**Kick-off: small pneumatic power clamp**

Builders of welding and assembly jigs buy components from our catalogue. They need a small air-driven clamp that presses sheet metal down with one central arm, and that keeps its grip if the air fails. We expect to sell 1,200 a year. This is a premium product: holding and long service come before cost.

**Performance**
- Clamp with 18 Nm at 5 bar; hold 100 Nm against the part without air.
- Open 120°. Each stroke takes 1.2 s at most, with 90 g of tooling at the outer arm hole.
- Supply up to 6 bar, possibly oil-free. No relubrication in service.
- With the air vented, one person can free the arm with a small hand tool.
- Works among weld spatter and grinding dust.

**Room**
- Clamps stand side by side at 40 mm pitch.
- Closed, at most 170 mm high and 100 mm from arm tip to back. Mass up to 0.6 kg.

**What it must fit**
- Jig brackets, at the front or the rear: mounting faces 34 ±0.1 mm apart and 25 ±0.1 mm high, with shoulders above and below. Four M6 screws on 20 mm (across) x 15 mm, upper row 5 mm under the top shoulder, entering up to 7 mm.
- The arm's pivot lies 2.5 mm behind the front mounting face and 9 mm above the top shoulder.
- Our pressure pieces: arm bar 7.5 mm wide and 12 mm high, underside 3 mm above the pivot when closed. Holes of 4.5 mm at 30.5 and 50.5 mm from the pivot, dowel holes of 4 mm H7 at 20.5 and 40.5 mm.
- M5 air fittings, at the front or the rear.
- Optional magnetic switches, either 6.5 mm or 4 mm cylinder type, adjustable along the clamp.

Processes and suppliers are open.

# The design

## What 18 and 100 Nm mean at the arm

At the outer hole, 18 Nm is 18 / 0.0505 = 356 N and 100 Nm is 1,980 N. The second figure sizes the structure, because it must hold with no air. The first sizes the cylinder.

The bar section and its holes are given. The worst section is the inner dowel hole, where 3.5 mm of width is left: 1,980 x 30 / (3.5 x 12² / 6) = 707 MPa. The arm is therefore 42CrMo4, milled, hardened to 45 HRC and ground in its fitted holes.

## Getting the force from a narrow cylinder

A cylinder pushing directly on a lever is the simplest layout. In a 40 mm pitch a 32 mm bore is about the limit, and gives 402 N at 5 bar. It needs a 45 mm lever, and 120° then takes a 78 mm stroke. Cylinder and extended rod together pass 170 mm, and the arm loses its grip when the air fails.

A self-locking wedge behind a 16 mm crank must push with 18 / 0.016 = 1,125 N. At 5° and friction 0.12 on both faces, drawing it out takes 1,125 x (0.24 - 0.087) = 172 N. A 20 mm cylinder pulls with 132 N, so the wedge needs a larger one.

A toggle does both jobs. Two links, 15.5 mm between centres, join the crank to the rod end. When the arm is closed they lie almost level, and the rod's pin has passed the crank pin by 0.3 mm. Load on the arm then pushes the pin further into its stop: 6,250 x 0.3 / 15.5 = 121 N at 100 Nm. Tolerances take up to 0.1 mm, so at least 0.2 mm remains.

## Keeping the side load off the rod

The links push rearward as hard as they push the crank, 6,250 N when holding. An 8 mm rod loaded some 52 mm above its bush would bend at once, so the housing must take this load.

Sliding pads cost 1,125 x 0.12 = 135 N to unlock, more than the whole pull. Rollers on plain bores still cost 1,125 x 0.12 x 3 / 5.5 = 74 N; with the crank pin, the over-centre step and the seals, the total is about 142 N. Needle rollers settle it. Unlocking takes 1,125 x (0.3/15.5 + 0.12 x 3/15.5 + 0.006) = 55 N, plus about 20 N for seals.

Each 11 mm roller runs on 21 needles rated at 4.2 kN static, and carries 3.1 kN. Its line contact reaches about 2,100 MPa, so it bears on a hardened O1 tool-steel rail, 1.6 mm thick, bonded into the aluminium.

## Choosing the bore

If arm, housing and workpiece yield 0.1 mm at the links, the climb to centre peaks near 0.385 x 1,125 x 0.114 = 49 N. Friction adds 33 N and the seals 20 N: 102 N in all. A 16 mm bore gives 100 N to close and 75 N to open, which leaves nothing. A 20 mm bore gives 157 N and 132 N.

The stroke is 38.9 mm. With the arm open, 157 N acts on a 14.4 mm lever and gives about 2.3 Nm before friction; the tooling needs 0.045 Nm. At 40 mm/s a stroke takes 0.97 s and uses 12 cm³ of compressed air, which 3 mm airways pass easily.

## A head that opens from the side

The toggle is 26 mm wide over its roller retainers, but the slot for the arm is 12.4 mm. It cannot enter from above. Splitting the whole housing would cut the cylinder in two, so only the head is split. A cheek sits 0.1 mm above a step of the body, located by the pivot pin, clocked by one dowel and held by two M4 screws. Both pivot seats can then be blind.

Each half has its own M6 threads, so the cheek passes its share straight to the jig. The rear bracket is the harder case: 1,980 N x 82 mm on the screw rows gives about 3.8 kN in each of the two lower screws.

The brackets fix the pivot close to the front. A 7 mm pin leaves 2 mm of wall before it, estimated at 375 MPa when holding. That calls for 7075-T6. Die casting would not repay its tool at 1,200 a year, and common casting alloys yield far below this stress. Body and cheek are milled from bar and anodised. The less loaded cap is 6061-T6.

## Pins and bearings

The links are O1 steel, laser-cut, hardened, and ground in pairs. They are pressed against shoulders on both pins, so nothing can wander.

The crank pin turns in a PTFE-lined bush: 6,250 / (6 x 5) = 208 MPa on the shortest land, against 250 allowed. It needs no hard raceway, so it is 42CrMo4 tempered to 45 HRC, which bends before it snaps. The roller pin is a needle raceway and is hardened 100Cr6. The hub turns in a second lined bush between hardened thrust collars, at about 81 MPa.

## Air, switches and dirt

The lower air enters through the cap. The upper air enters round the neck of the bronze rod bush, so the piston seal never crosses a port. M5 ports run through to front and rear; the front pair is plugged. There is no cable inside. A ring magnet on the piston works switches in two T-slots on one side and two round slots on the other, and notches in the cap let them slide in from below.

A curved steel cover closes the slot behind the arm. The arm's bar pushes it back, and a step on the hub draws it forward. A 4 x 6.5 mm window in the rear wall lets a 3 mm screwdriver reach a notch in the rod end and lever it down over centre.

## Building and servicing it

1. Press the sealed rod bush up the bore. Lay the body on its side; fit pivot pin, rail, dowel and one collar.
2. Build arm, links, pins, rod end and rollers as one toggle, and lower it over the pivot pin.
3. Screw the rod into the piston, push both up the bore, and screw the rod onto the rod end by a hexagon socket reached through the piston.
4. Add the second collar, the cover, the cheek with its rail, then the cap and plugs.

Cheek and cap come off for service. A drift through the 10.4 mm rod way drives the bush out.

## Check against the brief

- **18 Nm at 5 bar:** to be tested, as friction and stiffness decide it. The estimates are 102 of 157 N to lock and 75 of 132 N to unlock.
- **100 Nm without air:** to be tested. The estimates stay below yield, except at the very edges of the pivot seat's mouth and of the arm's inner dowel hole, which may yield locally; their fatigue under repeated holds must be worked out before release.
- **120° opening:** met nominally, by the 38.9 mm stroke. Each 0.1 mm at the piston's lower stop shifts it by 0.4°, so the tolerances must still be summed.
- **1.2 s stroke:** 0.97 s at the planned speed; to be tested with tooling.
- **6 bar, oil-free air, no relubrication:** leakage and life to be tested.
- **Hand release:** to be tested. The air must be vented first.
- **Spatter and dust:** to be tested. The slot stays open in front round the arm, and the release window is open. Shields for both have yet to be designed.
- **Room:** met; 35 mm wide at 40 mm pitch, 151 of 170 mm high, 90 of 100 mm from tip to back.
- **Mass:** met, about 0.5 of 0.6 kg.
- **Brackets, pressure pieces, fittings, switches:** met; faces 34 mm apart and 25 mm high within ±0.1 mm, M6 on 20 x 15 mm and 7 mm deep, bar 7.5 x 12 mm, M5 ports, slots for 6.5 and 4 mm.
- **Cost:** not costed.

These weak spots stay open. The crank pin's root radius is estimated at 1,210 MPa against a yield near 1,300, so a larger radius must be worked out. The rail's bay leaves 0.8 mm of wall to the cover's groove, and its corner sees about 370 MPa; it needs a fatigue sum or a shorter bay. The closed angle varies by ±0.25°, or 0.22 mm at the outer hole, so tooling is shimmed when a clamp is exchanged; jig builders have yet to be asked if that suits them. Closing has no cushion; the rollers stop directly in the aluminium, which needs steel inserts unless its wear proves small.

design.py (build123d, millimetres) builds the pieces and their assembly, and ends with product, the parts list, where each made piece names the folder of its shop programs. Its other words: bodies: what moves as one, the first standing still; joins: how the copies of a body hold; joints: a tree, each at 0 in the pose drawn; holds_by: the pair that keeps a setting, or hand, or load; stops: copies that meet at the end of a range; loops: pins that close a linkage; couples: gears, screws, belts and cables; followers: pushed along until they touch; order: each copy with the way it comes from, and how far; show: about six seconds of the product at work; stands: false if it is held, hung or bolted down; mounted: what a wall, door or bench holds; pushed: stays until it is moved on; yearly: how many are made in a year; spec: the ratings, loads, sizes and flows of such a product; drives: what moves each axis; tools: tool points with their payload; tolerances: datums, sizes and fits that matter, by piece. Part 1 of 2:

FILE: design.py
"""Miniature pneumatic toggle clamp: 20 mm bore, central arm, opens 120 degrees, clamps with 18 Nm at 5 bar, holds 100 Nm."""

from functools import cache
from math import acos, asin, atan2, cos, degrees, hypot, radians, sin, sqrt, tan

from build123d import *


# Body, cheek, arm and dust cover have their origin on the arm's pivot: x to the rear, z up.
# ---- housing, outside
WIDTH, DEPTH, BODY_H = 35, 40, 138.5
NOSE_X, TOP_Z = -5.5, 30.5  # front face and top of the head
REAR_X = NOSE_X + DEPTH  # also the radius of the head's back
AXIS_X = NOSE_X + DEPTH / 2  # cylinder axis
FOOT_Z = TOP_Z - BODY_H
BROW_R, EDGE = 7, 1  # front of the head, chamfer of the long edges
RECESS_TOP, RECESS_H, RECESS_DEEP = -9, 25, 3
RECESS_Z = RECESS_TOP - RECESS_H / 2
CROSS_W, CROSS_DEEP = 7, 0.2  # shallow crossed grooves between the front mounting holes
STEP_Z = RECESS_TOP - RECESS_H
SEAM = 0.3  # chamfer along the seams, and on the edges of fork, recess, T-slots and arm's nose
STEP_GAP = 0.1  # under the cheek
DRAIN_R, DRAIN_H = 7, 1.5  # arch in the cheek's foot that drains the well
MOUNT_Y, MOUNT_PITCH, MOUNT_DROP, MOUNT_DEEP = 10, 15, 5, 7  # M6 on 20 x 15
MOUNT_ROWS = (RECESS_TOP - MOUNT_DROP, RECESS_TOP - MOUNT_DROP - MOUNT_PITCH)
REAR_POINT = 180  # the rear mounting holes have flat floors, which leave a wall behind the rails
PORT_Z = -43  # M5 ports: the front pair is plugged
PORT_DEEP, AIRWAY_D = 5.5, 3  # they run through to the rear pair, which takes the fittings
SLOT_PITCH, SLOT_END, SLOT_DEEP = 18, -41.5, 4.5  # sensor slots
SLOT_XS = (AXIS_X - SLOT_PITCH / 2, AXIS_X + SLOT_PITCH / 2)
T_MOUTH, T_WIDE, T_LIP, T_CORNER = 5.3, 6.5, 1.5, 1.7  # T-slot for 6.5 mm cylinder switches
C_D, C_MOUTH, C_SUNK = 4.2, 3, 2.5  # round slot for 4 mm cylinder switches; drilled from both ends, so it runs out at the step

OPENING = 120
CRANK_X, CRANK_Z = -1, 16  # crank pin, arm closed
OVER_CENTRE = 0.3  # the roller pin passes the crank pin by this much, 0.2 to 0.4 with all tolerances
PIN_D, PIN_TIGHT, PIN_PLAY, PIN_LEAD = 6, 0.015, 0.03, (0.2, 0.4)  # journals, their fits, and the taper on each step of a pin
PIN_ROOT = 0.2  # ground radius at the pins' loaded steps; the links' chamfers clear it
PIVOT_D, PIVOT_PIN_L = 7, 30  # it stands still in the head, with 2 mm of wall before it: 375 MPa there when holding 100 Nm
LINER_T = 1  # wall of the ISO 3547 bushes in hub and crank, which are pressed in flush
CRANK_PLAY = 0.015  # off the crank pin's journal, which then lies within the f7 of an ISO 3547 bush
WEB_W, LINK_T, LINK_PLAY = 6, 2.7, 0.1  # crank and rod end lie between the links
LINK_RS, LINK_HOLES = (4, 5), (4.8, 6.5)  # at the crank pin and at the roller pin
EYE_R, EYE_D = 5.25, 8  # the rod end's eye carries only the piston's force
NEEDLE_D, NEEDLE_L, NEEDLES = 1, 5.8, 21  # full complement in each roller: static rating 4.2 kN, against 3.1 kN when holding 100 Nm
ROLLER_D, ROLLER_BORE, NEEDLE_PLAY = 11, PIN_D + 2 * NEEDLE_D, 0.015
RETAINER_D, RETAINER_BORE, RETAINER_T = 10, 4, 1.2  # keeps roller and needles on the pin
LINK_Y = WEB_W / 2 + LINK_PLAY
ROLLER_Y = LINK_Y + LINK_T + LINK_PLAY
RETAINER_Y = ROLLER_Y + NEEDLE_L + LINK_PLAY
# the steps of each pin from its middle outward: diameter, and where it ends
CRANK_STEPS = [(PIN_D - CRANK_PLAY, LINK_Y), (LINK_HOLES[0] + PIN_TIGHT, LINK_Y + LINK_T)]
ROLLER_STEPS = [(EYE_D - PIN_PLAY, LINK_Y), (LINK_HOLES[1] + PIN_TIGHT, LINK_Y + LINK_T), (PIN_D - NEEDLE_PLAY, RETAINER_Y), (RETAINER_BORE + PIN_TIGHT, RETAINER_Y + RETAINER_T)]
LINK_L = AXIS_X - CRANK_X
LOCK_Z = CRANK_Z + OVER_CENTRE
OPEN_X = CRANK_X * cos(radians(OPENING)) + CRANK_Z * sin(radians(OPENING))
OPEN_Z = CRANK_Z * cos(radians(OPENING)) - CRANK_X * sin(radians(OPENING))
STROKE = LOCK_Z - OPEN_Z + sqrt(LINK_L**2 - (AXIS_X - OPEN_X) ** 2)

# ---- head, inside
FORK_W, SILL_Z, LEDGE_Z, HOOD_R = 12.4, -6, 12, 30.4  # slot, its front sill, its rear ledge and the inside of its rear wall
RAMP_X, RAMP_ANGLE = -3, 37  # floor that clears the open arm
WELL_X, WELL_REAR, WELL_Z, WELL_R = 8, 22.9, -33.5, 3.5  # well for the rod end
RELEASE_Z, RELEASE_H, RELEASE_W = 5.5, 6.5, 4  # hand release: through this rear window a 3 mm screwdriver levers the rod end down by its notch
NOTCH_DROP, NOTCH_H, NOTCH_DEEP = 5.5, 3.2, 2.4  # that notch
TRACK_Y, TRACK_PLAY = 13.4, 0.1  # roller groove: its round end cradles and stops the roller
RAIL_T, RAIL_W, RAIL_L, RAIL_SUNK, RAIL_GLUE = 1.6, 7.8, 43, 0.7, 0.05
RAIL_PAST = 1.2  # the rail runs on past the locked roller; its bay leaves a wall of 0.8 to the cover's groove
TRACK_R, TRACK_Z = ROLLER_D / 2 + TRACK_PLAY, LOCK_Z - TRACK_PLAY
RAIL_X, RAIL_Z, RAIL_SLOT_W = AXIS_X + ROLLER_D / 2, LOCK_Z + RAIL_PAST - RAIL_L / 2, RAIL_T + RAIL_GLUE
WINDOW_D, WINDOW_Y = 13, 8.6  # seat of the thrust collar; it breaks through the front face
COLLAR_D, COLLAR_BORE, COLLAR_T = 12, 7.1, 2.5  # the hub has 0.12 to 0.28 of end float between the collars
TIE_XS, TIE_L, TIE_SEAT_Y, TIE_DEEP = (2.5, 26.8), 20, 13, 8.5  # two M4 screws hold the cheek
TIE_HOLE_D, TIE_SINK_D = 4.5, 7.6
TIES = [(x, RECESS_Z) for x in TIE_XS]
SEAT_PLAY, SEAT_PILOT, SEAT_SPARE = 0.02, 6.8, 0.8  # the pivot pin is bonded on the floor of the body's seat; the cheek's is deeper
DOWEL_D, DOWEL_L, DOWEL_DEEP, DOWEL_PILOT = 4, 8, 4.4, 3.8  # ISO 2338, tight in the body and free in the cheek
DOWEL_X, DOWEL_Z = TIE_XS[1], RECESS_Z - 6.5  # the pivot pin locates the cheek, and the dowel clocks it

# ---- arm
ARM_L, BAR_W, BAR_H, BAR_Z = 55.5, 7.5, 12, 3
HUB_W, HUB_X, HUB_R, HUB_BLEND, BAR_ROOT_R = 12, -15.5, 5.75, 5, 0.8
BACK_X, BACK_ANGLE, CREST_Z, CREST_X = -11, 38, 27.5, 6  # the hub's back rises to a crest
HOOK_TOP, HOOK_BLEND = 28.2, 1.7  # the crest's front is a radial step, which draws the dust cover without lifting it
TOOL_HOLES, TOOL_HOLE_D = (-30.5, -50.5), 4.5
TOOL_DOWELS, TOOL_DOWEL_D = (-20.5, -40.5), 4  # H7
BUSHES = [(0, 0, PIVOT_D, HUB_W), (CRANK_X, CRANK_Z, PIN_D, WEB_W)]  # pivot and crank: x, z, bore and length
LINK_ROOM, LINK_SWING = 0.4, (-39, 38)  # the fans in which the links swing

# ---- dust cover
COVER_T, COVER_R, COVER_W, HEM_R, HEM_LAND = 1.21, 29.6, 11.9, 0.61, 1.3  # sheet gauge, middle radius, width, hem
COVER_ARC, EAR_FROM, EAR_TO, EAR_W = 61, 10, 36, 14.2  # degrees behind the hem's land, and width over the ears
GROOVE_W, GROOVE_Y = 1.6, 7.35
COVER_RANGE = (-2, 64)  # more than the arm moves it, so that it is never pinched at an end
COVER_LEAN = 8.5  # arm closed: the hem's free edge lies against the step on the hub
EAR_NEST = degrees(sqrt(GROOVE_W**2 - COVER_T**2) / 2 / COVER_R)  # an ear reaches so far into the groove's round end
GROOVE_FROM = 90 - COVER_LEAN - EAR_FROM - COVER_RANGE[0] - EAR_NEST
GROOVE_TO = 90 - COVER_LEAN - EAR_TO - COVER_RANGE[1] + EAR_NEST
GROOVE_LEAD_TO = 90 - COVER_LEAN - EAR_TO + 2 * EAR_NEST  # the groove is chamfered where the ears go in

# ---- cylinder
BORE_D, BORE_L, BORE_LEAD = 20, 62.5, 1.2  # length and lead-in
GLAND_D, GLAND_L, GLAND_TIGHT, GLAND_BAND, GLAND_NECK_D = 18, 10, 0.05, 5.5, 15.5  # rod bush; air passes round its neck
GLAND_TOP = FOOT_Z + BORE_L + GLAND_L
ROD_D, ROD_PLAY, ROD_L, ROD_WAY_D = 8, 0.06, 55, 10.4  # the way passes the wiper lip, and a drift that drives the bush out
STUD_L, EYE_STUD_L, EYE_DROP = 9.6, 8, 8.5  # M6 into the piston, M5 into the rod
ROD_TAP, ROD_LEAD = 9.5, (0.5, 1.5)  # tapped depth; the taper that leads through the rod seal
ROD_KEY, KEY_PLAY, ROD_KEY_DEEP, ROD_KEY_PILOT = 3, 0.025, 3.5, 4.5  # hexagon socket in the rod's stud, reached through the piston
RELIEF_W, RELIEF_M5, RELIEF_M6 = 1.5, 3.8, 4.6  # thread reliefs
PISTON_D, PISTON_L, PISTON_GROOVE_Z, BOSS_D, BOSS_L = 19.6, 9, 4, 9.9, 4.2
WRENCH_X, WRENCH_D, WRENCH_DEEP = 6, 2.5, 2.5  # two pins hold the piston while the rod is screwed in
MAGNET_D, MAGNET_BORE, MAGNET_T = 16, 10, 4
GUIDE_D, GUIDE_BORE = 19.85, 16.1
WASHER_D, WASHER_BORE, WASHER_T = 18, 6.4, 1.6  # ISO 7093 M6
BIG_RING, BIG_GROOVE_D, BIG_GROOVE_W = (16, 2), 16.6, 2.65  # O-ring on the cap
PISTON_GROOVE_D, PISTON_SEAL_W, LIP_SQUEEZE = 14, 2.1, 0.2  # slim pneumatic piston seal; how far each lip stands out when free
ROD_SEAL_D, ROD_SEAL_H, WIPER_H, ROD_SEAL_ROOM = 12, 3, 2, 3.2  # lip seal and wiper in one, on the dirty side of the bush
GLAND_RING, GLAND_REBATE = (14, 1.5), 1.2  # it seals on the seat's shoulder, and passes the ports without touching

# ---- end cap: its origin is on the cylinder axis, in the face that meets the body
CAP_T, CAP_PORT_Z = 9.5, -4
CAP_NOTCH_W, CAP_NOTCH_R, CAP_NOTCH_DEEP = 6.8, 1.7, 5.6  # deeper than the slots, so that the round corners clear a square-footed switch
CAP_SCREW_X, CAP_SCREW_Y, CAP_SCREW_L, CAP_HOLE_D, CAP_SCREW_DEEP = 16, 13.5, 16, 3.4, 8
SPIGOT_D, SPIGOT_L, SPIGOT_GROOVE_Z, RISER_D, RISER_Z = 19.9, 5, 1, 4, -5.5
BUMPER_D, BUMPER_BORE, BUMPER_T, BUMPER_GAP, STUB_L = 17, 9, 2, 2, 1  # air passes through the bumper's gap
PLUG_D, PLUG_HEAD, PLUG_L, PLUG_KEY, PLUG_SEAL_T = 8, 2, 4.5, 2.5, 0.7

# ---- ISO 261 threads: pitch, tap drill. ISO 4762 heads: diameter, height, key
THREADS = {3: (0.5, 2.5), 4: (0.7, 3.3), 5: (0.8, 4.2), 6: (1, 5)}
HEADS = {3: (5.5, 3, 2.5), 4: (7, 4, 3)}
POINT, LEAD, BREAK, CHIP_ROOM = 140, 0.3, 0.2, 0.6  # drill point, lead-in chamfer, broken edge, pilot hole under a reamer

# ---- places in the product
FOOT = HEADS[3][1] + CAP_T
PIVOT = Vector(-AXIS_X, 0, FOOT - FOOT_Z)
CRANK = PIVOT + Vector(CRANK_X, 0, CRANK_Z)
EYE = PIVOT + Vector(AXIS_X, 0, LOCK_Z)
SHOULDER_Z = EYE.Z - EYE_DROP - ROD_L
PISTON_Z = SHOULDER_Z - WASHER_T - BOSS_L - PISTON_L
GLAND_Z = FOOT + BORE_L


def polar(r, angle, centre=(0, 0)):
    return centre[0] + r * cos(radians(angle)), centre[1] + r * sin(radians(angle))


def side(y):
    """The plane of the side outlines, at y."""
    return Plane.XZ.offset(-y)


def mouth(at, into):
    """The place of a hole that starts at this point and runs along into."""
    return Plane(origin=at, z_dir=-Vector(into)).location


def tap_drill_depth(size, deep):
    return deep + 1.6 * THREADS[size][0]


def turned(points):
    """The solid that a half section of (radius, z) points sweeps about z."""
    with BuildPart() as solid:
        with BuildSketch(Plane.XZ):
            Polygon(*points, align=None)
        revolve(axis=Axis.Z)
    return solid.part


def drilled(d, deep, lead=0.0):
    """A blind hole below z = 0, with its drill point."""
    rim = [(d / 2 + lead, 0), (d / 2, -lead)] if lead else [(d / 2, 0)]
    return turned([(0, 0), *rim, (d / 2, -deep), (0, -deep - d / 2 / tan(radians(POINT / 2)))])


def reamed(d, deep, pilot, point=POINT):
    """A blind reamed hole below z = 0, with the end of its pilot hole."""
    end = deep + CHIP_ROOM
    return turned([(0, 0), (d / 2 + LEAD, 0), (d / 2, -LEAD), (d / 2, -deep), (pilot / 2, -deep), (pilot / 2, -end), (0, -end - pilot / 2 * tan(radians(90 - point / 2)))])


def pivot_seat(spare=0.0):
    """Below the collar's seat, with a flat floor."""
    return reamed(PIVOT_D + SEAT_PLAY, PIVOT_PIN_L / 2 + spare - WINDOW_Y - CHIP_ROOM, SEAT_PILOT, point=180)


def tapped(size, deep, point=POINT):
    """A blind thread below z = 0, with its countersink and the end of its tap drill."""
    r, core, end = size / 2, THREADS[size][1] / 2, tap_drill_depth(size, deep)
    return turned([(0, 0), (r + BREAK, 0), (r, -BREAK), (r, -deep), (core, -deep), (core, -end), (0, -end - core * tan(radians(90 - point / 2)))])


# ---- outlines, seen from the side


def housing_outline():
    with BuildSketch() as outline:
        with BuildLine():
            crown = (sqrt(REAR_X**2 - TOP_Z**2), TOP_Z)
            Polyline((NOSE_X, TOP_Z - BROW_R), (NOSE_X, FOOT_Z), (REAR_X, FOOT_Z), (REAR_X, 0))
            RadiusArc((REAR_X, 0), crown, -REAR_X)
            Line(crown, (NOSE_X + BROW_R, TOP_Z))
            RadiusArc((NOSE_X + BROW_R, TOP_Z), (NOSE_X, TOP_Z - BROW_R), -BROW_R)
        make_face()
    return outline.sketch


def fork_outline(bottom):
    """The room for the toggle: open to the front and top, with a well that ends at bottom."""
    out = 10
    ramp_end = (WELL_X, SILL_Z - (WELL_X - RAMP_X) * tan(radians(RAMP_ANGLE)))
    hood_low, hood_high = (WELL_REAR, -sqrt(HOOD_R**2 - WELL_REAR**2)), (sqrt(HOOD_R**2 - LEDGE_Z**2), LEDGE_Z)
    with BuildSketch() as outline:
        with BuildLine():
            Polyline(hood_high, (REAR_X + out, LEDGE_Z), (REAR_X + out, TOP_Z + out), (NOSE_X - out, TOP_Z + out), (NOSE_X - out, SILL_Z),
                     (RAMP_X, SILL_Z), ramp_end, (WELL_X, bottom), (WELL_REAR, bottom), hood_low)
            RadiusArc(hood_low, hood_high, -HOOD_R)
        make_face()
        fillet(outline.vertices().group_by(Axis.Y)[0], WELL_R)
    return outline.sketch


def track_outline():
    low = RAIL_Z - RAIL_L / 2
    with BuildSketch() as outline:
        with Locations((AXIS_X, (TRACK_Z + low) / 2)):
            SlotCenterToCenter(TRACK_Z - low, 2 * TRACK_R, rotation=90)
    return outline.sketch


def rail_bay_outline():
    """It opens the roller groove toward the rail."""
    with BuildSketch() as outline:
        with Locations((AXIS_X, RAIL_Z)):
            RectangleRounded(RAIL_X + RAIL_T - AXIS_X, RAIL_L + RAIL_SLOT_W, RAIL_SLOT_W / 2, align=(Align.MIN, Align.CENTER))
    return outline.sketch


def rail_slot_outline():
    with BuildSketch() as outline:
        with Locations((RAIL_X + RAIL_T - RAIL_SLOT_W / 2, RAIL_Z)):
            SlotCenterToCenter(RAIL_L, RAIL_SLOT_W, rotation=90)
    return outline.sketch


def cover_groove_outline(end=GROOVE_TO, width=GROOVE_W):
    with BuildSketch() as outline:
        SlotArc(Edge.make_circle(COVER_R, start_angle=end, end_angle=GROOVE_FROM), width)
    return outline.sketch


def drain_outline():
    with BuildSketch() as outline:
        with Locations((AXIS_X, STEP_Z + DRAIN_H - DRAIN_R)):
            Circle(DRAIN_R)
    return outline.sketch


def t_slot_outline():
    """The mouth of a T-slot, about its middle line; it runs out through the foot."""
    length = SLOT_END - FOOT_Z + 10
    with BuildSketch() as outline:
        with Locations((0, SLOT_END - length / 2)):
            RectangleRounded(T_MOUTH, length, T_CORNER)
    return outline.sketch


def hook():
    """Root and top of the step on the hub; it lies in the plane of the hem's free edge."""
    edge, slant = polar(HEM_LAND, 180 - COVER_LEAN), radians(BACK_ANGLE + COVER_LEAN)
    back = (BAR_Z + BAR_H) * cos(radians(BACK_ANGLE)) - BACK_X * sin(radians(BACK_ANGLE))
    return [polar(r, 90 - COVER_LEAN, edge) for r in ((back - HEM_LAND * sin(slant)) / cos(slant), HOOK_TOP)]


def arm_outline():
    top, (root, crest) = BAR_Z + BAR_H, hook()
    spine = degrees(atan2(CREST_Z, CREST_X) - acos(HUB_R / hypot(CREST_X, CREST_Z)))
    throat = 180 + degrees(asin((HUB_BLEND - BAR_Z) / (HUB_R + HUB_BLEND)))
    chin = (polar(HUB_R + HUB_BLEND, throat)[0], BAR_Z)
    with BuildSketch() as outline:
        with BuildLine():
            Polyline(chin, (-ARM_L, BAR_Z), (-ARM_L, top), (BACK_X, top), root, crest, (CREST_X, CREST_Z), polar(HUB_R, spine))
            ThreePointArc(polar(HUB_R, spine), (0, -HUB_R), polar(HUB_R, throat))
            RadiusArc(polar(HUB_R, throat), chin, -HUB_BLEND)
        make_face()
        fillet(outline.vertices().sort_by_distance((BACK_X, top))[0], HUB_BLEND)
        fillet(outline.vertices().sort_by_distance(root)[0], HOOK_BLEND)
    return outline.sketch


def link_room_outline():
    """The fan in each side of the hub in which a link swings."""
    crank, r, (low, high) = (CRANK_X, CRANK_Z), LINK_RS[0] + LINK_ROOM, LINK_SWING
    upper, lower = polar(r, high + 90, crank), polar(r, low - 90, crank)
    with BuildSketch() as outline:
        with BuildLine():
            ThreePointArc(upper, polar(r, 180, crank), lower)
            Polyline(lower, polar(20, low, lower), polar(20, high, upper), upper)
        make_face()
    return outline.sketch


def link_outline():
    (small, big), flank = LINK_RS, 90 + degrees(asin((LINK_RS[1] - LINK_RS[0]) / LINK_L))
    a, b, c, d = polar(small, flank), polar(small, -flank), polar(big, -flank, (LINK_L, 0)), polar(big, flank, (LINK_L, 0))
    with BuildSketch() as outline:
        with BuildLine():
            ThreePointArc(a, (-small, 0), b)
            Line(b, c)
            ThreePointArc(c, (LINK_L + big, 0), d)
            Line(d, a)
        make_face()
    return outline.sketch


def eye_outline(drop):
    with BuildSketch() as outline:
        with BuildLine():
            ThreePointArc((EYE_R, 0), (0, EYE_R), (-EYE_R, 0))
            Polyline((-EYE_R, 0), (-EYE_R, -drop), (EYE_R, -drop), (EYE_R, 0))
        make_face()
    return outline.sketch


def cap_outline():
    """Seen from above: the body's section, with notches through which the switches slide in."""
    with BuildSketch() as outline:
        Rectangle(DEPTH, WIDTH)
        chamfer(outline.vertices(), EDGE)
        with GridLocations(SLOT_PITCH, WIDTH, 2, 2):
            RectangleRounded(CAP_NOTCH_W, 2 * CAP_NOTCH_DEEP, CAP_NOTCH_R, mode=Mode.SUBTRACT)
    return outline.sketch


# ---- made pieces


@cache
def housing():
    """Body and cheek as one, with what is alike in both halves of the head."""
    with BuildPart() as block:
        extrude(side(0) * housing_outline(), WIDTH / 2, both=True)
        flanks = block.faces().filter_by(Axis.Y)
        chamfer([e for f in flanks for e in f.edges() if e.center().Z > FOOT_Z + 1], EDGE)
        with Locations(*[(x, 0, RECESS_Z) for x in (NOSE_X, REAR_X)]):
            Box(2 * RECESS_DEEP, WIDTH, RECESS_H, mode=Mode.SUBTRACT)
        chamfer(block.edges().filter_by(Axis.Z).filter_by_position(Axis.X, NOSE_X + RECESS_DEEP, NOSE_X + RECESS_DEEP), SEAM)
        with Locations(*[Location((NOSE_X, 0, z), (0, 45, 0)) for z in (RECESS_TOP, STEP_Z)]):
            Box(SEAM * sqrt(2), WIDTH, SEAM * sqrt(2), mode=Mode.SUBTRACT)
        with Locations((NOSE_X + RECESS_DEEP, 0, RECESS_Z)):
            Box(2 * CROSS_DEEP, WIDTH, CROSS_W, mode=Mode.SUBTRACT)
            Box(2 * CROSS_DEEP, CROSS_W, RECESS_H, mode=Mode.SUBTRACT)
        for x, way, point in ((NOSE_X + RECESS_DEEP, 1, POINT), (REAR_X - RECESS_DEEP, -1, REAR_POINT)):
            with Locations(*[mouth((x, y, z), (way, 0, 0)) for y in (-MOUNT_Y, MOUNT_Y) for z in MOUNT_ROWS]):
                add(tapped(6, MOUNT_DEEP, point), mode=Mode.SUBTRACT)
        extrude(side(0) * fork_outline(WELL_Z), FORK_W / 2, both=True, mode=Mode.SUBTRACT)
        Cylinder(WINDOW_D / 2, 2 * WINDOW_Y, rotation=(90, 0, 0), mode=Mode.SUBTRACT)
        lips = [e for e in block.edges() if abs(abs(e.center().Y) - FORK_W / 2) < 0.01 and e.center().Z > WINDOW_D / 2 and e.center().X < AXIS_X]
        chamfer(lips, SEAM)
        extrude(side(0) * track_outline(), TRACK_Y, both=True, mode=Mode.SUBTRACT)
        extrude(side(0) * rail_bay_outline(), TRACK_Y, both=True, mode=Mode.SUBTRACT)
        extrude(side(0) * rail_slot_outline(), TRACK_Y + RAIL_SUNK, both=True, mode=Mode.SUBTRACT)
        extrude(side(0) * cover_groove_outline(), GROOVE_Y, both=True, mode=Mode.SUBTRACT)
        for way in (-1, 1):  # lead-ins for the roller and the cover's ear
            with Locations(mouth((AXIS_X, way * FORK_W / 2, TRACK_Z), (0, way, 0))):
                Cone(TRACK_R - LEAD, TRACK_R + LEAD, 2 * LEAD, align=(Align.CENTER, Align.CENTER, Align.MAX), mode=Mode.SUBTRACT)
            lead_in = Plane.XZ.offset(-way * FORK_W / 2) * cover_groove_outline(GROOVE_LEAD_TO, GROOVE_W + 2 * LEAD)
            extrude(lead_in, 2 * LEAD, dir=(0, way, 0), taper=45, mode=Mode.SUBTRACT)
        with Locations((REAR_X, 0, RELEASE_Z)):
            Box(2 * (REAR_X - WELL_REAR), RELEASE_W, RELEASE_H, mode=Mode.SUBTRACT)
    return block.part


def make_body():
    with BuildPart() as body:
        add(housing())
        with Locations((AXIS_X, 0, STEP_Z)):  # room for the cheek
            Box(2 * DEPTH, WIDTH, BODY_H, align=(Align.CENTER, Align.MIN, Align.MIN), mode=Mode.SUBTRACT)
        cone = (BORE_D - GLAND_D) / 2 / tan(radians(POINT / 2))
        bore = [(0, 0), (BORE_D / 2 + BORE_LEAD * tan(radians(30)), 0), (BORE_D / 2, BORE_LEAD), (BORE_D / 2, BORE_L), (GLAND_D / 2, BORE_L + cone),
                (GLAND_D / 2, BORE_L + GLAND_L), (ROD_WAY_D / 2, BORE_L + GLAND_L), (ROD_WAY_D / 2, WELL_Z + WELL_R - FOOT_Z), (0, WELL_Z + WELL_R - FOOT_Z)]
        with Locations((AXIS_X, 0, FOOT_Z)):
            add(turned(bore), mode=Mode.SUBTRACT)
        with Locations(mouth((NOSE_X, 0, PORT_Z), (1, 0, 0)), mouth((REAR_X, 0, PORT_Z), (-1, 0, 0))):
            add(tapped(5, PORT_DEEP), mode=Mode.SUBTRACT)
            add(drilled(AIRWAY_D, DEPTH / 2 - ROD_D / 2), mode=Mode.SUBTRACT)
        with Locations(*[mouth((AXIS_X + i * CAP_SCREW_X, j * CAP_SCREW_Y, FOOT_Z), (0, 0, 1)) for i in (-1, 1) for j in (-1, 1)]):
            add(tapped(3, CAP_SCREW_DEEP), mode=Mode.SUBTRACT)
        with Locations(*[mouth((x, 0, z), (0, -1, 0)) for x, z in TIES]):
            add(tapped(4, TIE_DEEP), mode=Mode.SUBTRACT)
        with Locations(mouth((0, -WINDOW_Y, 0), (0, -1, 0))):
            add(pivot_seat(), mode=Mode.SUBTRACT)
        with Locations(mouth((DOWEL_X, 0, DOWEL_Z), (0, -1, 0))):
            add(reamed(DOWEL_D - PIN_TIGHT, DOWEL_DEEP, DOWEL_PILOT), mode=Mode.SUBTRACT)
        # T-slots in the near side
        with BuildSketch(side(-WIDTH / 2)):
            with Locations(*[(x, 0) for x in SLOT_XS]):
                add(t_slot_outline())
        extrude(amount=-SLOT_DEEP, mode=Mode.SUBTRACT)
        mouths = body.edges(Select.LAST).filter_by_position(Axis.Y, -WIDTH / 2 - 0.01, 0.01 - WIDTH / 2)
        chamfer([e for e in mouths if e.center().Z > FOOT_Z + 1], SEAM)
        with BuildSketch(side(T_LIP - WIDTH / 2)):
            with Locations(*[(x, FOOT_Z) for x in SLOT_XS]):
                SlotCenterToCenter(2 * (SLOT_END - T_MOUTH / 2 - FOOT_Z), T_WIDE, rotation=90)
        extrude(amount=T_LIP - SLOT_DEEP, mode=Mode.SUBTRACT)
        # round slots in the far side
        with BuildSketch(Plane.XY.offset(FOOT_Z)):
            with Locations(*[(x, WIDTH / 2 - C_SUNK) for x in SLOT_XS]):
                Circle(C_D / 2)
                Rectangle(C_MOUTH, C_SUNK, align=(Align.CENTER, Align.MIN))
        extrude(amount=STEP_Z - FOOT_Z, mode=Mode.SUBTRACT)
    return body.part


def make_cheek():
    """The far half of the head."""
    with BuildPart() as cheek:
        add(housing())
        with Locations((AXIS_X, 0, STEP_Z + STEP_GAP)):
            Box(2 * DEPTH, WIDTH, BODY_H, align=(Align.CENTER, Align.MIN, Align.MIN), mode=Mode.INTERSECT)
        extrude(side(0) * fork_outline(STEP_Z - 2 * WELL_R), -FORK_W / 2, mode=Mode.SUBTRACT)
        split_face = cheek.faces().filter_by(Axis.Y).group_by(Axis.Y)[0]
        seam_xs = (NOSE_X, NOSE_X + RECESS_DEEP + CROSS_DEEP)
        chamfer([e for f in split_face for e in f.edges().filter_by(Axis.Z) if any(abs(e.center().X - x) < 0.01 for x in seam_xs)], SEAM)
        with Locations(*[mouth((x, WIDTH / 2, z), (0, -1, 0)) for x, z in TIES]):
            CounterBoreHole(TIE_HOLE_D / 2, TIE_SINK_D / 2, WIDTH / 2 - TIE_SEAT_Y)
        with Locations(mouth((0, WINDOW_Y, 0), (0, 1, 0))):
            add(pivot_seat(SEAT_SPARE), mode=Mode.SUBTRACT)
        with Locations(mouth((DOWEL_X, 0, DOWEL_Z), (0, 1, 0))):
            add(reamed(DOWEL_D + PIN_PLAY, DOWEL_DEEP, DOWEL_PILOT), mode=Mode.SUBTRACT)
        extrude(side(0) * drain_outline(), -WIDTH / 2, mode=Mode.SUBTRACT)
    return cheek.part


def make_end_cap():
    r, groove_top = SPIGOT_D / 2, SPIGOT_GROOVE_Z + BIG_GROOVE_W
    with BuildPart() as cap:
        extrude(cap_outline(), -CAP_T)
        chamfer(cap.edges().group_by(Axis.Z)[-1], BREAK)
        add(turned([(0, 0), (r, 0), (r, SPIGOT_GROOVE_Z), (BIG_GROOVE_D / 2, SPIGOT_GROOVE_Z), (BIG_GROOVE_D / 2, groove_top), (r, groove_top),
                    (r, SPIGOT_L - LEAD), (r - LEAD, SPIGOT_L), (BUMPER_BORE / 2, SPIGOT_L), (BUMPER_BORE / 2, SPIGOT_L + STUB_L), (0, SPIGOT_L + STUB_L)]))
        with GridLocations(2 * CAP_SCREW_X, 2 * CAP_SCREW_Y, 2, 2):
            Hole(CAP_HOLE_D / 2)
        with Locations(*[mouth((way * DEPTH / 2, 0, CAP_PORT_Z), (-way, 0, 0)) for way in (-1, 1)]):
            add(tapped(5, PORT_DEEP), mode=Mode.SUBTRACT)
            add(drilled(AIRWAY_D, DEPTH / 2), mode=Mode.SUBTRACT)
        with Locations((0, 0, SPIGOT_L + STUB_L)):
            add(drilled(RISER_D, SPIGOT_L + STUB_L - RISER_Z), mode=Mode.SUBTRACT)
    return cap.part


def make_arm():
    with BuildPart() as arm:
        extrude(side(0) * arm_outline(), HUB_W / 2, both=True)
        with BuildSketch():  # the bar is narrower than the hub
            with Locations(*[(HUB_X - ARM_L / 2, way * (BAR_W + HUB_W) / 2) for way in (-1, 1)]):
                RectangleRounded(ARM_L, HUB_W, BAR_ROOT_R)
        extrude(amount=CREST_Z, mode=Mode.SUBTRACT)
        chamfer(arm.edges().filter_by(Axis.Z).group_by(Axis.X)[0], SEAM)
        for way in (-1, 1):
            extrude(side(way * WEB_W / 2) * link_room_outline(), HUB_W, dir=(0, way, 0), mode=Mode.SUBTRACT)
        for x, z, pin, width in BUSHES:
            with Locations(mouth((x, width / 2, z), (0, -1, 0))):
                CounterSinkHole(pin / 2 + LINER_T, pin / 2 + LINER_T + LEAD, HUB_W, counter_sink_angle=90)
        for holes, d in ((TOOL_HOLES, TOOL_HOLE_D), (TOOL_DOWELS, TOOL_DOWEL_D)):
            with Locations(*[(x, 0, BAR_Z + BAR_H) for x in holes]):
                Hole(d / 2)
    return arm.part


def make_link():
    with BuildPart() as link:
        extrude(link_outline(), LINK_T)
        for x, d in zip((0, LINK_L), LINK_HOLES):
            with Locations((x, 0)):
                Hole(d / 2)
        chamfer(link.edges().filter_by(GeomType.CIRCLE).filter_by(lambda e: e.is_closed), BREAK)
    return link.part


def pin_section(steps):
    """Alike at both ends; each step has a taper, and a shoulder for what is pressed on the next."""
    half, start, (drop, lead) = [], 0, PIN_LEAD
    for d, end in steps:
        if half and half[-1][0] - d / 2 < PIN_ROOT:  # a low step is all taper
            high = half[-2][0]
            half[-2:] = [(high, start - (high - d / 2) * lead / drop)]
        half += [(d / 2, start), (d / 2, end - lead), (d / 2 - drop, end)]
        start = end
    half = half[1:] + [(0, start)]
    roots = [(d / 2, way * y) for (_, y), (d, _) in zip(steps, steps[1:]) if y < RETAINER_Y for way in (-1, 1)]
    with BuildSketch() as section:
        Polygon(*[(r, -z) for r, z in half[::-1]], *half, align=None)
        fillet([section.vertices().sort_by_distance(root)[0] for root in roots], PIN_ROOT)
    return section.sketch


def stepped_pin(steps):
    with BuildPart() as pin:
        revolve(Plane.XZ * pin_section(steps), axis=Axis.Z)
    return pin.part


def make_crank_pin():
    return stepped_pin(CRANK_STEPS)


def make_roller_pin():
    return stepped_pin(ROLLER_STEPS)


def make_rod_end():
    with BuildPart() as rod_end:
        extrude(side(0) * eye_outline(EYE_DROP), WEB_W / 2, both=True)
        with Locations(mouth((0, -WEB_W / 2, 0), (0, 1, 0))):
            CounterSinkHole(EYE_D / 2, EYE_D / 2 + LEAD, WEB_W, counter_sink_angle=90)
        with BuildSketch(side(0)):
            with Locations((EYE_R, -NOTCH_DROP)):
                SlotOverall(2 * NOTCH_DEEP, NOTCH_H)
        extrude(amount=WEB_W / 2, both=True, mode=Mode.SUBTRACT)
        with Locations((0, 0, -EYE_DROP)):
            add(turned(stud_section(5, RELIEF_M5, EYE_STUD_L) + [(0, 0)]))
    return rod_end.part


def stud_section(size, relief, length):
    """A threaded stud below z = 0, from its tip to its relief."""
    r, tip = size / 2, (size - relief) / 2
    return [(0, -length), (r - tip, -length), (r, tip - length), (r, -RELIEF_W), (relief / 2, -RELIEF_W), (relief / 2, 0)]


def make_piston_rod():
    r = (ROD_D - ROD_PLAY) / 2
    with BuildPart() as rod:
        with BuildSketch(Plane.XZ):
            Polygon(*stud_section(6, RELIEF_M6, STUD_L), (r, 0), (r, ROD_L - ROD_LEAD[1]), (r - ROD_LEAD[0], ROD_L), (0, ROD_L), align=None)
        revolve(axis=Axis.Z)
        with Locations((0, 0, ROD_L)):
            add(tapped(5, ROD_TAP), mode=Mode.SUBTRACT)
        with Locations(mouth((0, 0, -STUD_L), (0, 0, 1))):
            add(drilled(ROD_KEY, ROD_KEY_PILOT, LEAD), mode=Mode.SUBTRACT)
        with BuildSketch(Plane.XY.offset(-STUD_L)):
            RegularPolygon(ROD_KEY / 2 + KEY_PLAY, 6, major_radius=False)
        extrude(amount=ROD_KEY_DEEP, mode=Mode.SUBTRACT)
    return rod.part


def make_piston():
    r, top, groove_top = PISTON_D / 2, PISTON_L + BOSS_L, PISTON_GROOVE_Z + BIG_GROOVE_W
    with BuildPart() as piston:
        with BuildSketch(Plane.XZ):
            Polygon((0, 0), (r - LEAD, 0), (r, LEAD), (r, PISTON_GROOVE_Z), (PISTON_GROOVE_D / 2, PISTON_GROOVE_Z), (PISTON_GROOVE_D / 2, groove_top), (r, groove_top),
                    (r, PISTON_L), (BOSS_D / 2, PISTON_L), (BOSS_D / 2, top - LEAD), (BOSS_D / 2 - LEAD, top), (0, top), align=None)
        revolve(axis=Axis.Z)
        with Locations((0, 0, top), mouth((0, 0, 0), (0, 0, 1))):  # M6 right through
            CounterSinkHole(6 / 2, 6 / 2 + BREAK, top, counter_sink_angle=90)
        with Locations(*[mouth((x, 0, 0), (0, 0, 1)) for x in (-WRENCH_X, WRENCH_X)]):
            add(drilled(WRENCH_D, WRENCH_DEEP), mode=Mode.SUBTRACT)
    return piston.part


def make_rod_bush():
    r, neck, spigot = (GLAND_D + GLAND_TIGHT) / 2, GLAND_NECK_D / 2, GLAND_RING[0] / 2
    band, rebate, room, floor = GLAND_L - GLAND_BAND, GLAND_L - GLAND_REBATE, ROD_SEAL_D / 2, GLAND_L - ROD_SEAL_ROOM
    with BuildPart() as bush:
        with BuildSketch(Plane.XZ):
            Polygon((ROD_D / 2 + LEAD, 0), (neck, 0), (neck, band), (r, band), (r, rebate - 2 * LEAD), (r - LEAD, rebate), (spigot, rebate),
                    (spigot, GLAND_L), (room + LEAD, GLAND_L), (room, GLAND_L - LEAD), (room, floor), (ROD_D / 2, floor), (ROD_D / 2, LEAD), align=None)
        revolve(axis=Axis.Z)
    return bush.part


def ring(d, bore, thickness, outer_break=0.0, inner_break=0.0):
    with BuildPart() as solid:
        Cylinder(d / 2, thickness, align=(Align.CENTER, Align.CENTER, Align.MIN))
        if outer_break:
            chamfer(solid.edges().filter_by(GeomType.CIRCLE), outer_break)
        Hole(bore / 2)
        if inner_break:
            chamfer(solid.edges().filter_by(GeomType.CIRCLE).group_by(SortBy.RADIUS)[0], inner_break)
    return solid.part


def make_thrust_collar():
    return ring(COLLAR_D, COLLAR_BORE, COLLAR_T, inner_break=LEAD)


def make_roller():
    return ring(ROLLER_D, ROLLER_BORE, NEEDLE_L, LEAD, BREAK)


def make_roller_retainer():
    return ring(RETAINER_D, RETAINER_BORE, RETAINER_T)


def make_guide_rail():
    """The roller runs on the face at z = 0."""
    with BuildPart() as rail:
        with BuildSketch():
            Rectangle(RAIL_L, RAIL_W)
        extrude(amount=RAIL_T)
        chamfer(rail.edges().filter_by(Axis.X).group_by(Axis.Z)[0], LEAD)
    return rail.part


def make_guide_ring():
    with BuildPart() as guide:
        Cylinder(GUIDE_D / 2, MAGNET_T, align=(Align.CENTER, Align.CENTER, Align.MIN))
        chamfer(guide.edges().filter_by(GeomType.CIRCLE).sort_by(Axis.Z)[-1], LEAD)
        Hole(GUIDE_BORE / 2)
    return guide.part


def make_dust_cover():
    """It slides back under the rear wall by its weight, or ahead of the arm's bar; the step on the hub draws it forward by its hem."""
    inner, outer = COVER_R - COVER_T / 2, COVER_R + COVER_T / 2
    with BuildPart() as cover:
        for start, end, width in ((0, COVER_ARC, COVER_W), (EAR_FROM, EAR_TO, EAR_W)):
            with BuildSketch(Plane(origin=(0, 0, 0), x_dir=(0, 1, 0), z_dir=(1, 0, 0)).rotated((0, start, 0))):
                with Locations((0, COVER_R)):
                    Rectangle(width, COVER_T)
            revolve(axis=Axis.Y, revolution_arc=end - start)
        with BuildSketch(Plane.XZ):
            with Locations((-HEM_LAND, inner - HEM_R)):
                Circle(HEM_R + COVER_T)
                Circle(HEM_R, mode=Mode.SUBTRACT)
                Rectangle(2 * COVER_T, 4 * COVER_T, align=(Align.MIN, Align.CENTER), mode=Mode.SUBTRACT)
            with Locations((0, outer)):
                Rectangle(HEM_LAND, COVER_T, align=Align.MAX)
        extrude(amount=COVER_W / 2, both=True)
    return cover.part


def make_bumper():
    with BuildPart() as bumper:
        with BuildSketch():
            Circle(BUMPER_D / 2)
            Circle(BUMPER_BORE / 2, mode=Mode.SUBTRACT)
            Rectangle(BUMPER_D, BUMPER_GAP, align=(Align.MIN, Align.CENTER), mode=Mode.SUBTRACT)
        extrude(amount=BUMPER_T)
    return bumper.part


# ---- bought pieces


def make_screw(size, length):
    head_d, head_h, key = HEADS[size]
    with BuildPart() as screw:
        Cylinder(head_d / 2, head_h, align=(Align.CENTER, Align.CENTER, Align.MIN))
        fillet(screw.edges().filter_by(GeomType.CIRCLE).sort_by(Axis.Z)[-1], head_h / 8)
        Cylinder(size / 2, length, align=(Align.CENTER, Align.CENTER, Align.MAX))
        chamfer(screw.edges().filter_by(GeomType.CIRCLE).sort_by(Axis.Z)[0], 0.12 * size)
        with BuildSketch(Plane.XY.offset(head_h)):
            RegularPolygon(key / 2, 6, major_radius=False)
        extrude(amount=-0.55 * head_h, mode=Mode.SUBTRACT)
    return screw.part


def make_port_plug():
    with BuildPart() as plug:
        Cylinder(PLUG_D / 2, PLUG_HEAD, align=(Align.CENTER, Align.CENTER, Align.MIN))
        chamfer(plug.edges().filter_by(GeomType.CIRCLE).sort_by(Axis.Z)[-1], 0.5)
        Cylinder(5 / 2, PLUG_L, align=(Align.CENTER, Align.CENTER, Align.MAX))
        chamfer(plug.edges().filter_by(GeomType.CIRCLE).sort_by(Axis.Z)[0], 0.5)
        with BuildSketch(Plane.XY.offset(PLUG_HEAD)):
            RegularPolygon(PLUG_KEY / 2, 6, major_radius=False)
        extrude(amount=-PLUG_KEY, mode=Mode.SUBTRACT)
    return plug.part


def make_pin(d, length):
    with BuildPart() as pin:
        Cylinder(d / 2, length, align=(Align.CENTER, Align.CENTER, Align.MIN))
        chamfer(pin.edges().filter_by(GeomType.CIRCLE), d / 10)
    return pin.part


def make_lined_bush(bore, length):
    """As it sits in its seat."""
    return ring(bore + 2 * LINER_T, bore + PIN_PLAY, length, LEAD, BREAK)


def make_needle_set():
    return ring(ROLLER_BORE, PIN_D, NEEDLE_L)


def make_o_ring(bore, cord):
    with BuildPart() as o_ring:
        Torus((bore + cord) / 2, cord / 2)
    return o_ring.part


def make_piston_seal():
    with BuildPart() as seal:
        with BuildSketch(Plane.XZ):
            with Locations(((BORE_D + PISTON_GROOVE_D) / 4, 0)):
                SlotOverall((BORE_D - PISTON_GROOVE_D) / 2 + 2 * LIP_SQUEEZE, PISTON_SEAL_W)
        revolve(axis=Axis.Z)
    return seal.part


def make_rod_seal():
    """The heel's back lies on z = 0; the pressure lips point down and the wiper up."""
    inner, outer, lip = ROD_D / 2, ROD_SEAL_D / 2, 3 * LIP_SQUEEZE
    middle, tip = (inner + outer) / 2, inner - LIP_SQUEEZE
    with BuildPart() as seal:
        with BuildSketch(Plane.XZ):
            Polygon((tip, -ROD_SEAL_H), (tip + lip, -ROD_SEAL_H), (middle, -ROD_SEAL_H / 2), (outer + LIP_SQUEEZE - lip, -ROD_SEAL_H), (outer + LIP_SQUEEZE, -ROD_SEAL_H),
                    (outer, 0), (middle, 0), (tip + lip, WIPER_H), (tip, WIPER_H), (inner + LIP_SQUEEZE, 0), align=None)
        revolve(axis=Axis.Z)
    return seal.part


def across(at, y, way=1, turn=0):
    """A place at y on the cross axis through at, with the piece's z along way * y."""
    return Location((at.X, y, at.Z)) * Rot(0, turn, 0) * Rot(-90 * way, 0, 0)


def on_axis(z):
    return Location((0, 0, z))

if __name__ == "__main__":
    link, roller, needles, retainer = make_link(), make_roller(), make_needle_set(), make_roller_retainer()
    rail, collar, cheek_screw, cap_screw = make_guide_rail(), make_thrust_collar(), make_screw(4, TIE_L), make_screw(3, CAP_SCREW_L)
    plug, plug_seal = make_port_plug(), ring(PLUG_D, 5.1, PLUG_SEAL_T)
    link_tilt = -degrees(atan2(OVER_CENTRE, LINK_L))
    rail_y = TRACK_Y + RAIL_SUNK - RAIL_W / 2
    port_zs = (PIVOT.Z + PORT_Z, FOOT + CAP_PORT_Z)
    assembly = Compound(children=[
        Location(PIVOT) * make_body(),  # Body-1
        Location(PIVOT) * make_cheek(),  # Cheek-1
        on_axis(FOOT) * make_end_cap(),  # End cap-1
        Location(PIVOT) * make_arm(),  # Arm-1
        Location(PIVOT, (0, COVER_LEAN, 0)) * make_dust_cover(),  # Dust cover-1
        *[across(CRANK, y, turn=link_tilt) * link for y in (-LINK_Y - LINK_T, LINK_Y)],  # Link
        *[across(EYE, way * ROLLER_Y, way) * roller for way in (-1, 1)],  # Roller
        *[across(EYE, way * ROLLER_Y, way) * needles for way in (-1, 1)],  # Needle set
        *[across(EYE, way * RETAINER_Y, way) * retainer for way in (-1, 1)],  # Roller retainer
        *[Location(PIVOT + Vector(RAIL_X, y, RAIL_Z), (0, 90, 0)) * rail for y in (-rail_y, rail_y)],  # Guide rail
        *[across(PIVOT, way * WINDOW_Y, -way) * collar for way in (-1, 1)],  # Thrust collar
        across(PIVOT, -HUB_W / 2) * make_lined_bush(PIVOT_D, HUB_W),  # Pivot bush-1
        across(CRANK, -WEB_W / 2) * make_lined_bush(PIN_D, WEB_W),  # Crank bush-1
        across(PIVOT, -PIVOT_PIN_L / 2) * make_pin(PIVOT_D, PIVOT_PIN_L),  # Pivot pin-1
        across(CRANK, 0) * make_crank_pin(),  # Crank pin-1
        across(EYE, 0) * make_roller_pin(),  # Roller pin-1
        Location(EYE) * make_rod_end(),  # Rod end-1
        on_axis(SHOULDER_Z) * make_piston_rod(),  # Piston rod-1
        on_axis(PISTON_Z) * make_piston(),  # Piston-1
        on_axis(PISTON_Z + PISTON_GROOVE_Z + BIG_GROOVE_W / 2) * make_piston_seal(),  # Piston seal-1
        on_axis(PISTON_Z + PISTON_L) * ring(MAGNET_D, MAGNET_BORE, MAGNET_T),  # Ring magnet-1
        on_axis(PISTON_Z + PISTON_L) * make_guide_ring(),  # Guide ring-1
        on_axis(SHOULDER_Z - WASHER_T) * ring(WASHER_D, WASHER_BORE, WASHER_T),  # Magnet washer-1
        on_axis(GLAND_Z) * make_rod_bush(),  # Rod bush-1
        on_axis(GLAND_Z + GLAND_L) * make_rod_seal(),  # Rod seal-1
        on_axis(GLAND_Z + GLAND_L - GLAND_REBATE / 2) * make_o_ring(*GLAND_RING),  # Bush seal-1
        on_axis(FOOT + SPIGOT_GROOVE_Z + BIG_GROOVE_W / 2) * make_o_ring(*BIG_RING),  # Cap seal-1
        on_axis(FOOT + SPIGOT_L) * make_bumper(),  # Bumper-1
        across(PIVOT + Vector(DOWEL_X, 0, DOWEL_Z), -DOWEL_L / 2) * make_pin(DOWEL_D, DOWEL_L),  # Dowel-1
        *[across(PIVOT + Vector(x, 0, z), TIE_SEAT_Y) * cheek_screw for x, z in TIES],  # Cheek screw
        *[Location((i * CAP_SCREW_X, j * CAP_SCREW_Y, FOOT - CAP_T), (180, 0, 0)) * cap_screw for i in (-1, 1) for j in (-1, 1)],  # Cap screw
        *[Location((-DEPTH / 2, 0, z), (0, -90, 0)) * plug_seal for z in port_zs],  # Plug seal
        *[Location((-DEPTH / 2 - PLUG_SEAL_T, 0, z), (0, -90, 0)) * plug for z in port_zs],  # Port plug
    ])


def thread(male, size, start, end):
    return {"male": male, "d": size, "pitch": THREADS[size][0], "from": [0, 0, start], "to": [0, 0, end]}


def lined_bush(bore, length):
    return {"bought": f"PTFE-lined steel-backed plain bearing bush ISO 3547 {bore}x{bore + 2 * LINER_T}x{length}, length 0/-0.3, 250 MPa static", "finish": "steel", "grams": round(0.024 * (bore + LINER_T) * length, 1)}


def head_fits(way, *more):
    """One half of the head. Its datums are the split face, the pivot seat and the dowel hole, and all else is cut from them."""
    seat, dowel = [PIVOT_D / 2 + SEAT_PLAY / 2, way * (WINDOW_Y + 3), 0], [DOWEL_X + DOWEL_D / 2, way * DOWEL_DEEP / 2, DOWEL_Z]
    return {"general": "ISO 2768-mK", "datums": [[TIE_XS[0], 0, MOUNT_ROWS[1]], seat, dowel], "features": [
        {"at": seat, "size": "H6", "position": 0.02},
        {"at": dowel, "size": "H6", "position": 0.02},
        {"at": [COLLAR_D / 2 - 1, way * WINDOW_Y, 0], "place": 0.02},  # the collar's seat
        {"at": [AXIS_X + TRACK_R + 5, way * FORK_W / 2, 0], "place": 0.03},  # the fork's wall
        {"at": [AXIS_X, way * TRACK_Y, 0], "place": 0.05},  # the roller groove's floor
        {"at": [RAIL_X + RAIL_T, way * MOUNT_Y, RAIL_Z], "place": 0.02},  # the rail's bed
        {"at": [AXIS_X, way * MOUNT_Y, TRACK_Z + TRACK_R], "size": "JS8", "position": 0.04},  # the roller's stop
        *[{"at": [x, way * MOUNT_Y / 2, MOUNT_ROWS[0]], "place": 0.025} for x in (NOSE_X + RECESS_DEEP, REAR_X - RECESS_DEEP)],  # mounting faces
        *[{"at": [x, way * MOUNT_Y, RECESS_TOP], "place": 0.05} for x in (NOSE_X + 1, REAR_X - 1)],  # their upper edges
        *more,
    ]}


def pin_fits(steps):
    """Journals and press seats take turns along a pin; the links' shoulders set their play."""
    rounds = [{"at": [d / 2, 0, way * (end - 2 * PIN_LEAD[1])], "size": "js6", "ra": 0.4 if n % 2 else 0.2} for n, (d, end) in enumerate(steps) for way in ((-1, 1) if n else (1,))]
    shoulders = [{"at": [steps[1][0] / 2 + 1.5 * PIN_ROOT, 0, way * LINK_Y], "place": 0.02} for way in (-1, 1)]
    return {"general": "ISO 2768-fH", "features": rounds + shoulders}


def thickness(radius, size, band=0.01):
    """A ring or plate that is ground on both faces."""
    return {"general": "ISO 2768-fH", "datums": [[radius, 0, 0]], "features": [{"at": [radius, 0, size], "place": band}]}


def o_ring(size):
    return {"bought": f"ORING {size[0]}x{size[1]}", "material": "rubber NBR", "finish": "black rubber"}


X, Y, Z = [1, 0, 0], [0, 1, 0], [0, 0, 1]
MINUS_X, MINUS_Y, MINUS_Z = [-1, 0, 0], [0, -1, 0], [0, 0, -1]
TOOL_POINT = list(PIVOT + Vector(TOOL_HOLES[1], 0, BAR_Z))
product = {
    "name": "Pneumatic toggle power clamp, 20 mm bore",
    "yearly": 1200,
    "pieces": {
        "Body": {"folder": "body", "material": "aluminium 7075-T6", "finish": "aluminium"},
        "Cheek": {"folder": "cheek", "material": "aluminium 7075-T6", "finish": "aluminium"},
        "End cap": {"folder": "end_cap", "material": "aluminium 6061-T6", "finish": "aluminium"},
        "Arm": {"folder": "arm", "material": "alloy steel 42CrMo4", "finish": "blackened steel"},
        "Dust cover": {"folder": "dust_cover", "material": "steel DC01", "finish": "nickel"},
        "Link": {"folder": "link", "material": "tool steel O1", "finish": "steel"},
        "Roller": {"folder": "roller", "material": "bearing steel 100Cr6", "finish": "steel"},
        "Guide rail": {"folder": "guide_rail", "material": "tool steel O1", "finish": "steel"},
        "Thrust collar": {"folder": "thrust_collar", "material": "bearing steel 100Cr6", "finish": "steel"},
        "Crank pin": {"folder": "crank_pin", "material": "alloy steel 42CrMo4", "finish": "steel"},
        "Roller pin": {"folder": "roller_pin", "material": "bearing steel 100Cr6", "finish": "steel"},
        "Roller retainer": {"folder": "roller_retainer", "material": "bearing steel 100Cr6", "finish": "steel"},
        "Rod end": {"folder": "rod_end", "material": "alloy steel 42CrMo4", "finish": "blackened steel", "threads": [thread(True, 5, -EYE_DROP - RELIEF_W, -EYE_DROP - EYE_STUD_L)]},
        "Piston rod": {"folder": "piston_rod", "material": "stainless steel 420", "finish": "chrome",
                       "threads": [thread(True, 6, -RELIEF_W, -STUD_L), thread(False, 5, ROD_L, ROD_L - ROD_TAP)]},
        "Piston": {"folder": "piston", "material": "aluminium 6061-T6", "finish": "aluminium", "threads": [thread(False, 6, PISTON_L + BOSS_L, 0)]},
        "Guide ring": {"folder": "guide_ring", "material": "acetal (POM)", "finish": "white plastic"},
        "Rod bush": {"folder": "rod_bush", "material": "phosphor bronze", "finish": "bronze"},
        "Bumper": {"folder": "bumper", "material": "rubber NBR", "finish": "black rubber"},
        "Pivot pin": {"bought": f"hardened and ground dowel pin {PIVOT_D}x{PIVOT_PIN_L}, h6", "material": "bearing steel 100Cr6", "finish": "steel", "grams": 9},
        "Pivot bush": lined_bush(PIVOT_D, HUB_W),
        "Crank bush": lined_bush(PIN_D, WEB_W),
        "Needle set": {"bought": f"full-complement needle bearing: {NEEDLES} needle rollers DIN 5402-3 {NEEDLE_D}x{NEEDLE_L} G2, packed in grease", "material": "bearing steel 100Cr6", "finish": "steel", "grams": 0.75},
        "Dowel": {"bought": f"ISO2338 {DOWEL_D}x{DOWEL_L}"},
        "Piston seal": {"bought": f"double-acting pneumatic piston seal, slim profile, {BORE_D}x{PISTON_GROOVE_D}x{PISTON_SEAL_W}", "material": "rubber NBR", "finish": "black rubber", "grams": 0.4},
        "Cap seal": o_ring(BIG_RING),
        "Rod seal": {"bought": f"pneumatic rod lip seal with wiper {ROD_D}x{ROD_SEAL_D}x{ROD_SEAL_H}", "material": "rubber NBR", "finish": "black rubber", "grams": 0.25},
        "Bush seal": o_ring(GLAND_RING),
        "Ring magnet": {"bought": f"NdFeB ring magnet {MAGNET_D}x{MAGNET_BORE}x{MAGNET_T}, axial", "finish": "nickel", "grams": 3.7},
        "Magnet washer": {"bought": "ISO 7093 large washer M6, A2", "material": "stainless steel 304", "finish": "stainless steel", "grams": 2.8},
        "Cheek screw": {"bought": f"ISO4762 M4x{TIE_L}", "finish": "zinc steel"},
        "Cap screw": {"bought": f"ISO4762 M3x{CAP_SCREW_L}", "finish": "zinc steel"},
        "Port plug": {"bought": "blanking plug M5 with hexagon socket", "material": "free-cutting steel 11SMnPb30", "finish": "zinc steel", "grams": 1.4, "threads": [thread(True, 5, 0, -PLUG_L)]},
        "Plug seal": {"bought": "sealing washer M5, polyamide", "material": "PA6", "finish": "black plastic", "grams": 0.03},
    },
    "bodies": {
        "frame": ["Body-1"],
        "piston": ["Piston-1", "Piston seal-1", "Ring magnet-1", "Guide ring-1", "Magnet washer-1", "Piston rod-1", "Rod end-1"],
        "arm": ["Arm-1", "Pivot bush-1", "Crank bush-1"],
        "links": ["Link-1", "Link-2", "Crank pin-1", "Roller pin-1", "Roller retainer-1", "Roller retainer-2"],
        "near roller": ["Roller-1", "Needle set-1"], "far roller": ["Roller-2", "Needle set-2"],
        "cover": ["Dust cover-1"],
    },
    "joins": [
        ["Pivot pin-1", "Body-1", "glue"], ["Dowel-1", "Body-1", "press"], ["Rod bush-1", "Body-1", "press"],
        ["Guide rail-1", "Body-1", "glue"], ["Guide rail-2", "Cheek-1", "glue"], ["Bumper-1", "End cap-1", "glue"], ["Ring magnet-1", "Piston-1", "glue"],
        ["Pivot bush-1", "Arm-1", "press"], ["Crank bush-1", "Arm-1", "press"],
        *[[pin, link, "press"] for pin in ("Crank pin-1", "Roller pin-1") for link in ("Link-1", "Link-2")],
        ["Roller retainer-1", "Roller pin-1", "press"], ["Roller retainer-2", "Roller pin-1", "press"],
    ],
    "joints": [
        {"name": "piston", "type": "slide", "on": "frame", "moves": "piston", "at": [0, 0, PISTON_Z], "axis": Z, "range": [-STROKE, 0]},
        {"name": "arm", "type": "hinge", "on": "frame", "moves": "arm", "at": list(PIVOT), "axis": Y},
        {"name": "links", "type": "hinge", "on": "piston", "moves": "links", "at": list(EYE), "axis": Y},
        {"name": "near roller", "type": "hinge", "on": "links", "moves": "near roller", "at": list(EYE), "axis": Y},
        {"name": "far roller", "type": "hinge", "on": "links", "moves": "far roller", "at": list(EYE), "axis": Y},
        # nothing sets the cover: it lies free in its grooves, the arm moves it, and it may fall back to its rear stop
        {"name": "cover", "type": "hinge", "on": "frame", "moves": "cover", "at": list(PIVOT), "axis": Y, "range": list(COVER_RANGE), "holds_by": "load"},
    ],
    "loops": [{"between": ["links", "arm"], "at": list(CRANK), "axis": Y}],
    "couples": [  # the links' thrust presses the rollers on the rails; under a pull they run on the grooves' front walls
        {"follows": "near roller", "drive": "piston", "between": ["Roller-1", "Guide rail-1"], "friction": True},
        {"follows": "far roller", "drive": "piston", "between": ["Roller-2", "Guide rail-2"], "friction": True},
    ],
    "followers": [{"joint": "cover", "between": ["Dust cover-1", "Arm-1"], "pushed": True}],
    "stops": [
        {"joint": "piston", "at": 0, "between": ["Roller-1", "Body-1"]},
        {"joint": "piston", "at": -STROKE, "between": ["Piston-1", "Bumper-1"]},
        *[{"joint": "cover", "at": end, "between": ["Dust cover-1", "Body-1"]} for end in COVER_RANGE],
    ],
    # Supply: air to 6 bar from the jig's 5/2 valve, at the rear ports. The lower one closes the arm, the upper one opens it.
    # There is no wiring inside; the ring magnet works switches that the user slides into the side slots.
    # The forces are those that close the arm, at 5 and 6 bar; the rod side opens it with 132 and 158 N
    "drives": [{"joint": "piston", "by": ["Body-1", "Piston-1"], "rated": 157, "peak": 188, "speed": 40}],
    "tools": [{"on": "Arm-1", "at": TOOL_POINT, "payload_kg": 0.09}],
    "order": [
        {"put": ["Body-1"]},
        {"group": "rod bush", "steps": [{"put": ["Rod bush-1"]}, {"put": ["Rod seal-1", "Bush seal-1"], "from": Z, "travel": 10}]},
        {"put": ["@rod bush"], "from": MINUS_Z, "travel": 80},
        {"put": ["Pivot pin-1", "Guide rail-1", "Dowel-1"], "from": Y, "travel": 40},  # the body lies on its near side from here on
        {"put": ["Thrust collar-1"], "from": Y, "travel": 35},
        {"group": "toggle", "steps": [  # each press ends on a shoulder, and nothing is loose when it is done
            {"put": ["Link-1"]},
            {"put": ["Crank pin-1", "Roller pin-1"], "from": Y, "travel": 15},
            {"group": "arm", "steps": [{"put": ["Arm-1"]}, {"put": ["Pivot bush-1", "Crank bush-1"], "from": Y, "travel": 15}]},
            {"put": ["@arm"], "from": Y, "travel": 25},
            {"put": ["Rod end-1"], "from": Y, "travel": 20},
            {"put": ["Link-2"], "from": Y, "travel": 15},
            *[step for n, way in ((2, Y), (1, MINUS_Y)) for step in (
                {"group": f"roller {n}", "steps": [{"put": [f"Roller-{n}"]}, {"put": [f"Needle set-{n}"], "from": way, "travel": 10}]},  # grease holds the needles in the bore
                {"put": [f"@roller {n}"], "from": way, "travel": 10},
                {"put": [f"Roller retainer-{n}"], "from": way, "travel": 5})],
        ]},
        {"put": ["@toggle"], "from": Y, "travel": 40},  # eye, collars, rails and the cover's grooves are greased for life
        {"group": "piston", "steps": [
            {"put": ["Piston-1"]},
            {"put": ["Piston seal-1"], "from": Z, "travel": 15},
            {"put": ["Ring magnet-1"], "from": Z, "travel": 10},
            {"put": ["Guide ring-1"], "from": Z, "travel": 10},
            {"put": ["Magnet washer-1"], "from": Z, "travel": 10},
            {"put": ["Piston rod-1"], "from": Z, "travel": 15},  # by its hexagon socket, with a thread lock that also seals
        ]},
        {"put": ["@piston"], "from": MINUS_Z, "travel": 125},  # by the same socket, with thread lock; the rod end lies in view in the open head, and is held there
        {"put": ["Thrust collar-2", "Dust cover-1"], "from": Y, "travel": 30},
        {"group": "cheek", "steps": [{"put": ["Cheek-1"]}, {"put": ["Guide rail-2"], "from": MINUS_Y, "travel": 20}]},
        {"put": ["@cheek"], "from": Y, "travel": 25},
        {"put": ["Cheek screw-1", "Cheek screw-2"], "from": Y, "travel": 30},  # with thread lock
        {"group": "cap", "steps": [{"put": ["End cap-1"]}, {"put": ["Cap seal-1"], "from": Z, "travel": 10}, {"put": ["Bumper-1"], "from": Z, "travel": 10}]},
        {"put": ["@cap"], "from": MINUS_Z, "travel": 15},
        {"put": [f"Cap screw-{n}" for n in (1, 2, 3, 4)], "from": MINUS_Z, "travel": 20},  # with thread lock
        {"put": ["Plug seal-1", "Plug seal-2"], "from": MINUS_X, "travel": 10},
        {"put": ["Port plug-1", "Port plug-2"], "from": MINUS_X, "travel": 10},
    ],
    "show": [{"move": {"piston": -STROKE}, "seconds": 2}, {"move": {"piston": 0}, "seconds": 4, "steady": True}],
    "stands": False,
    "mounted": ["Body-1", "Cheek-1"],
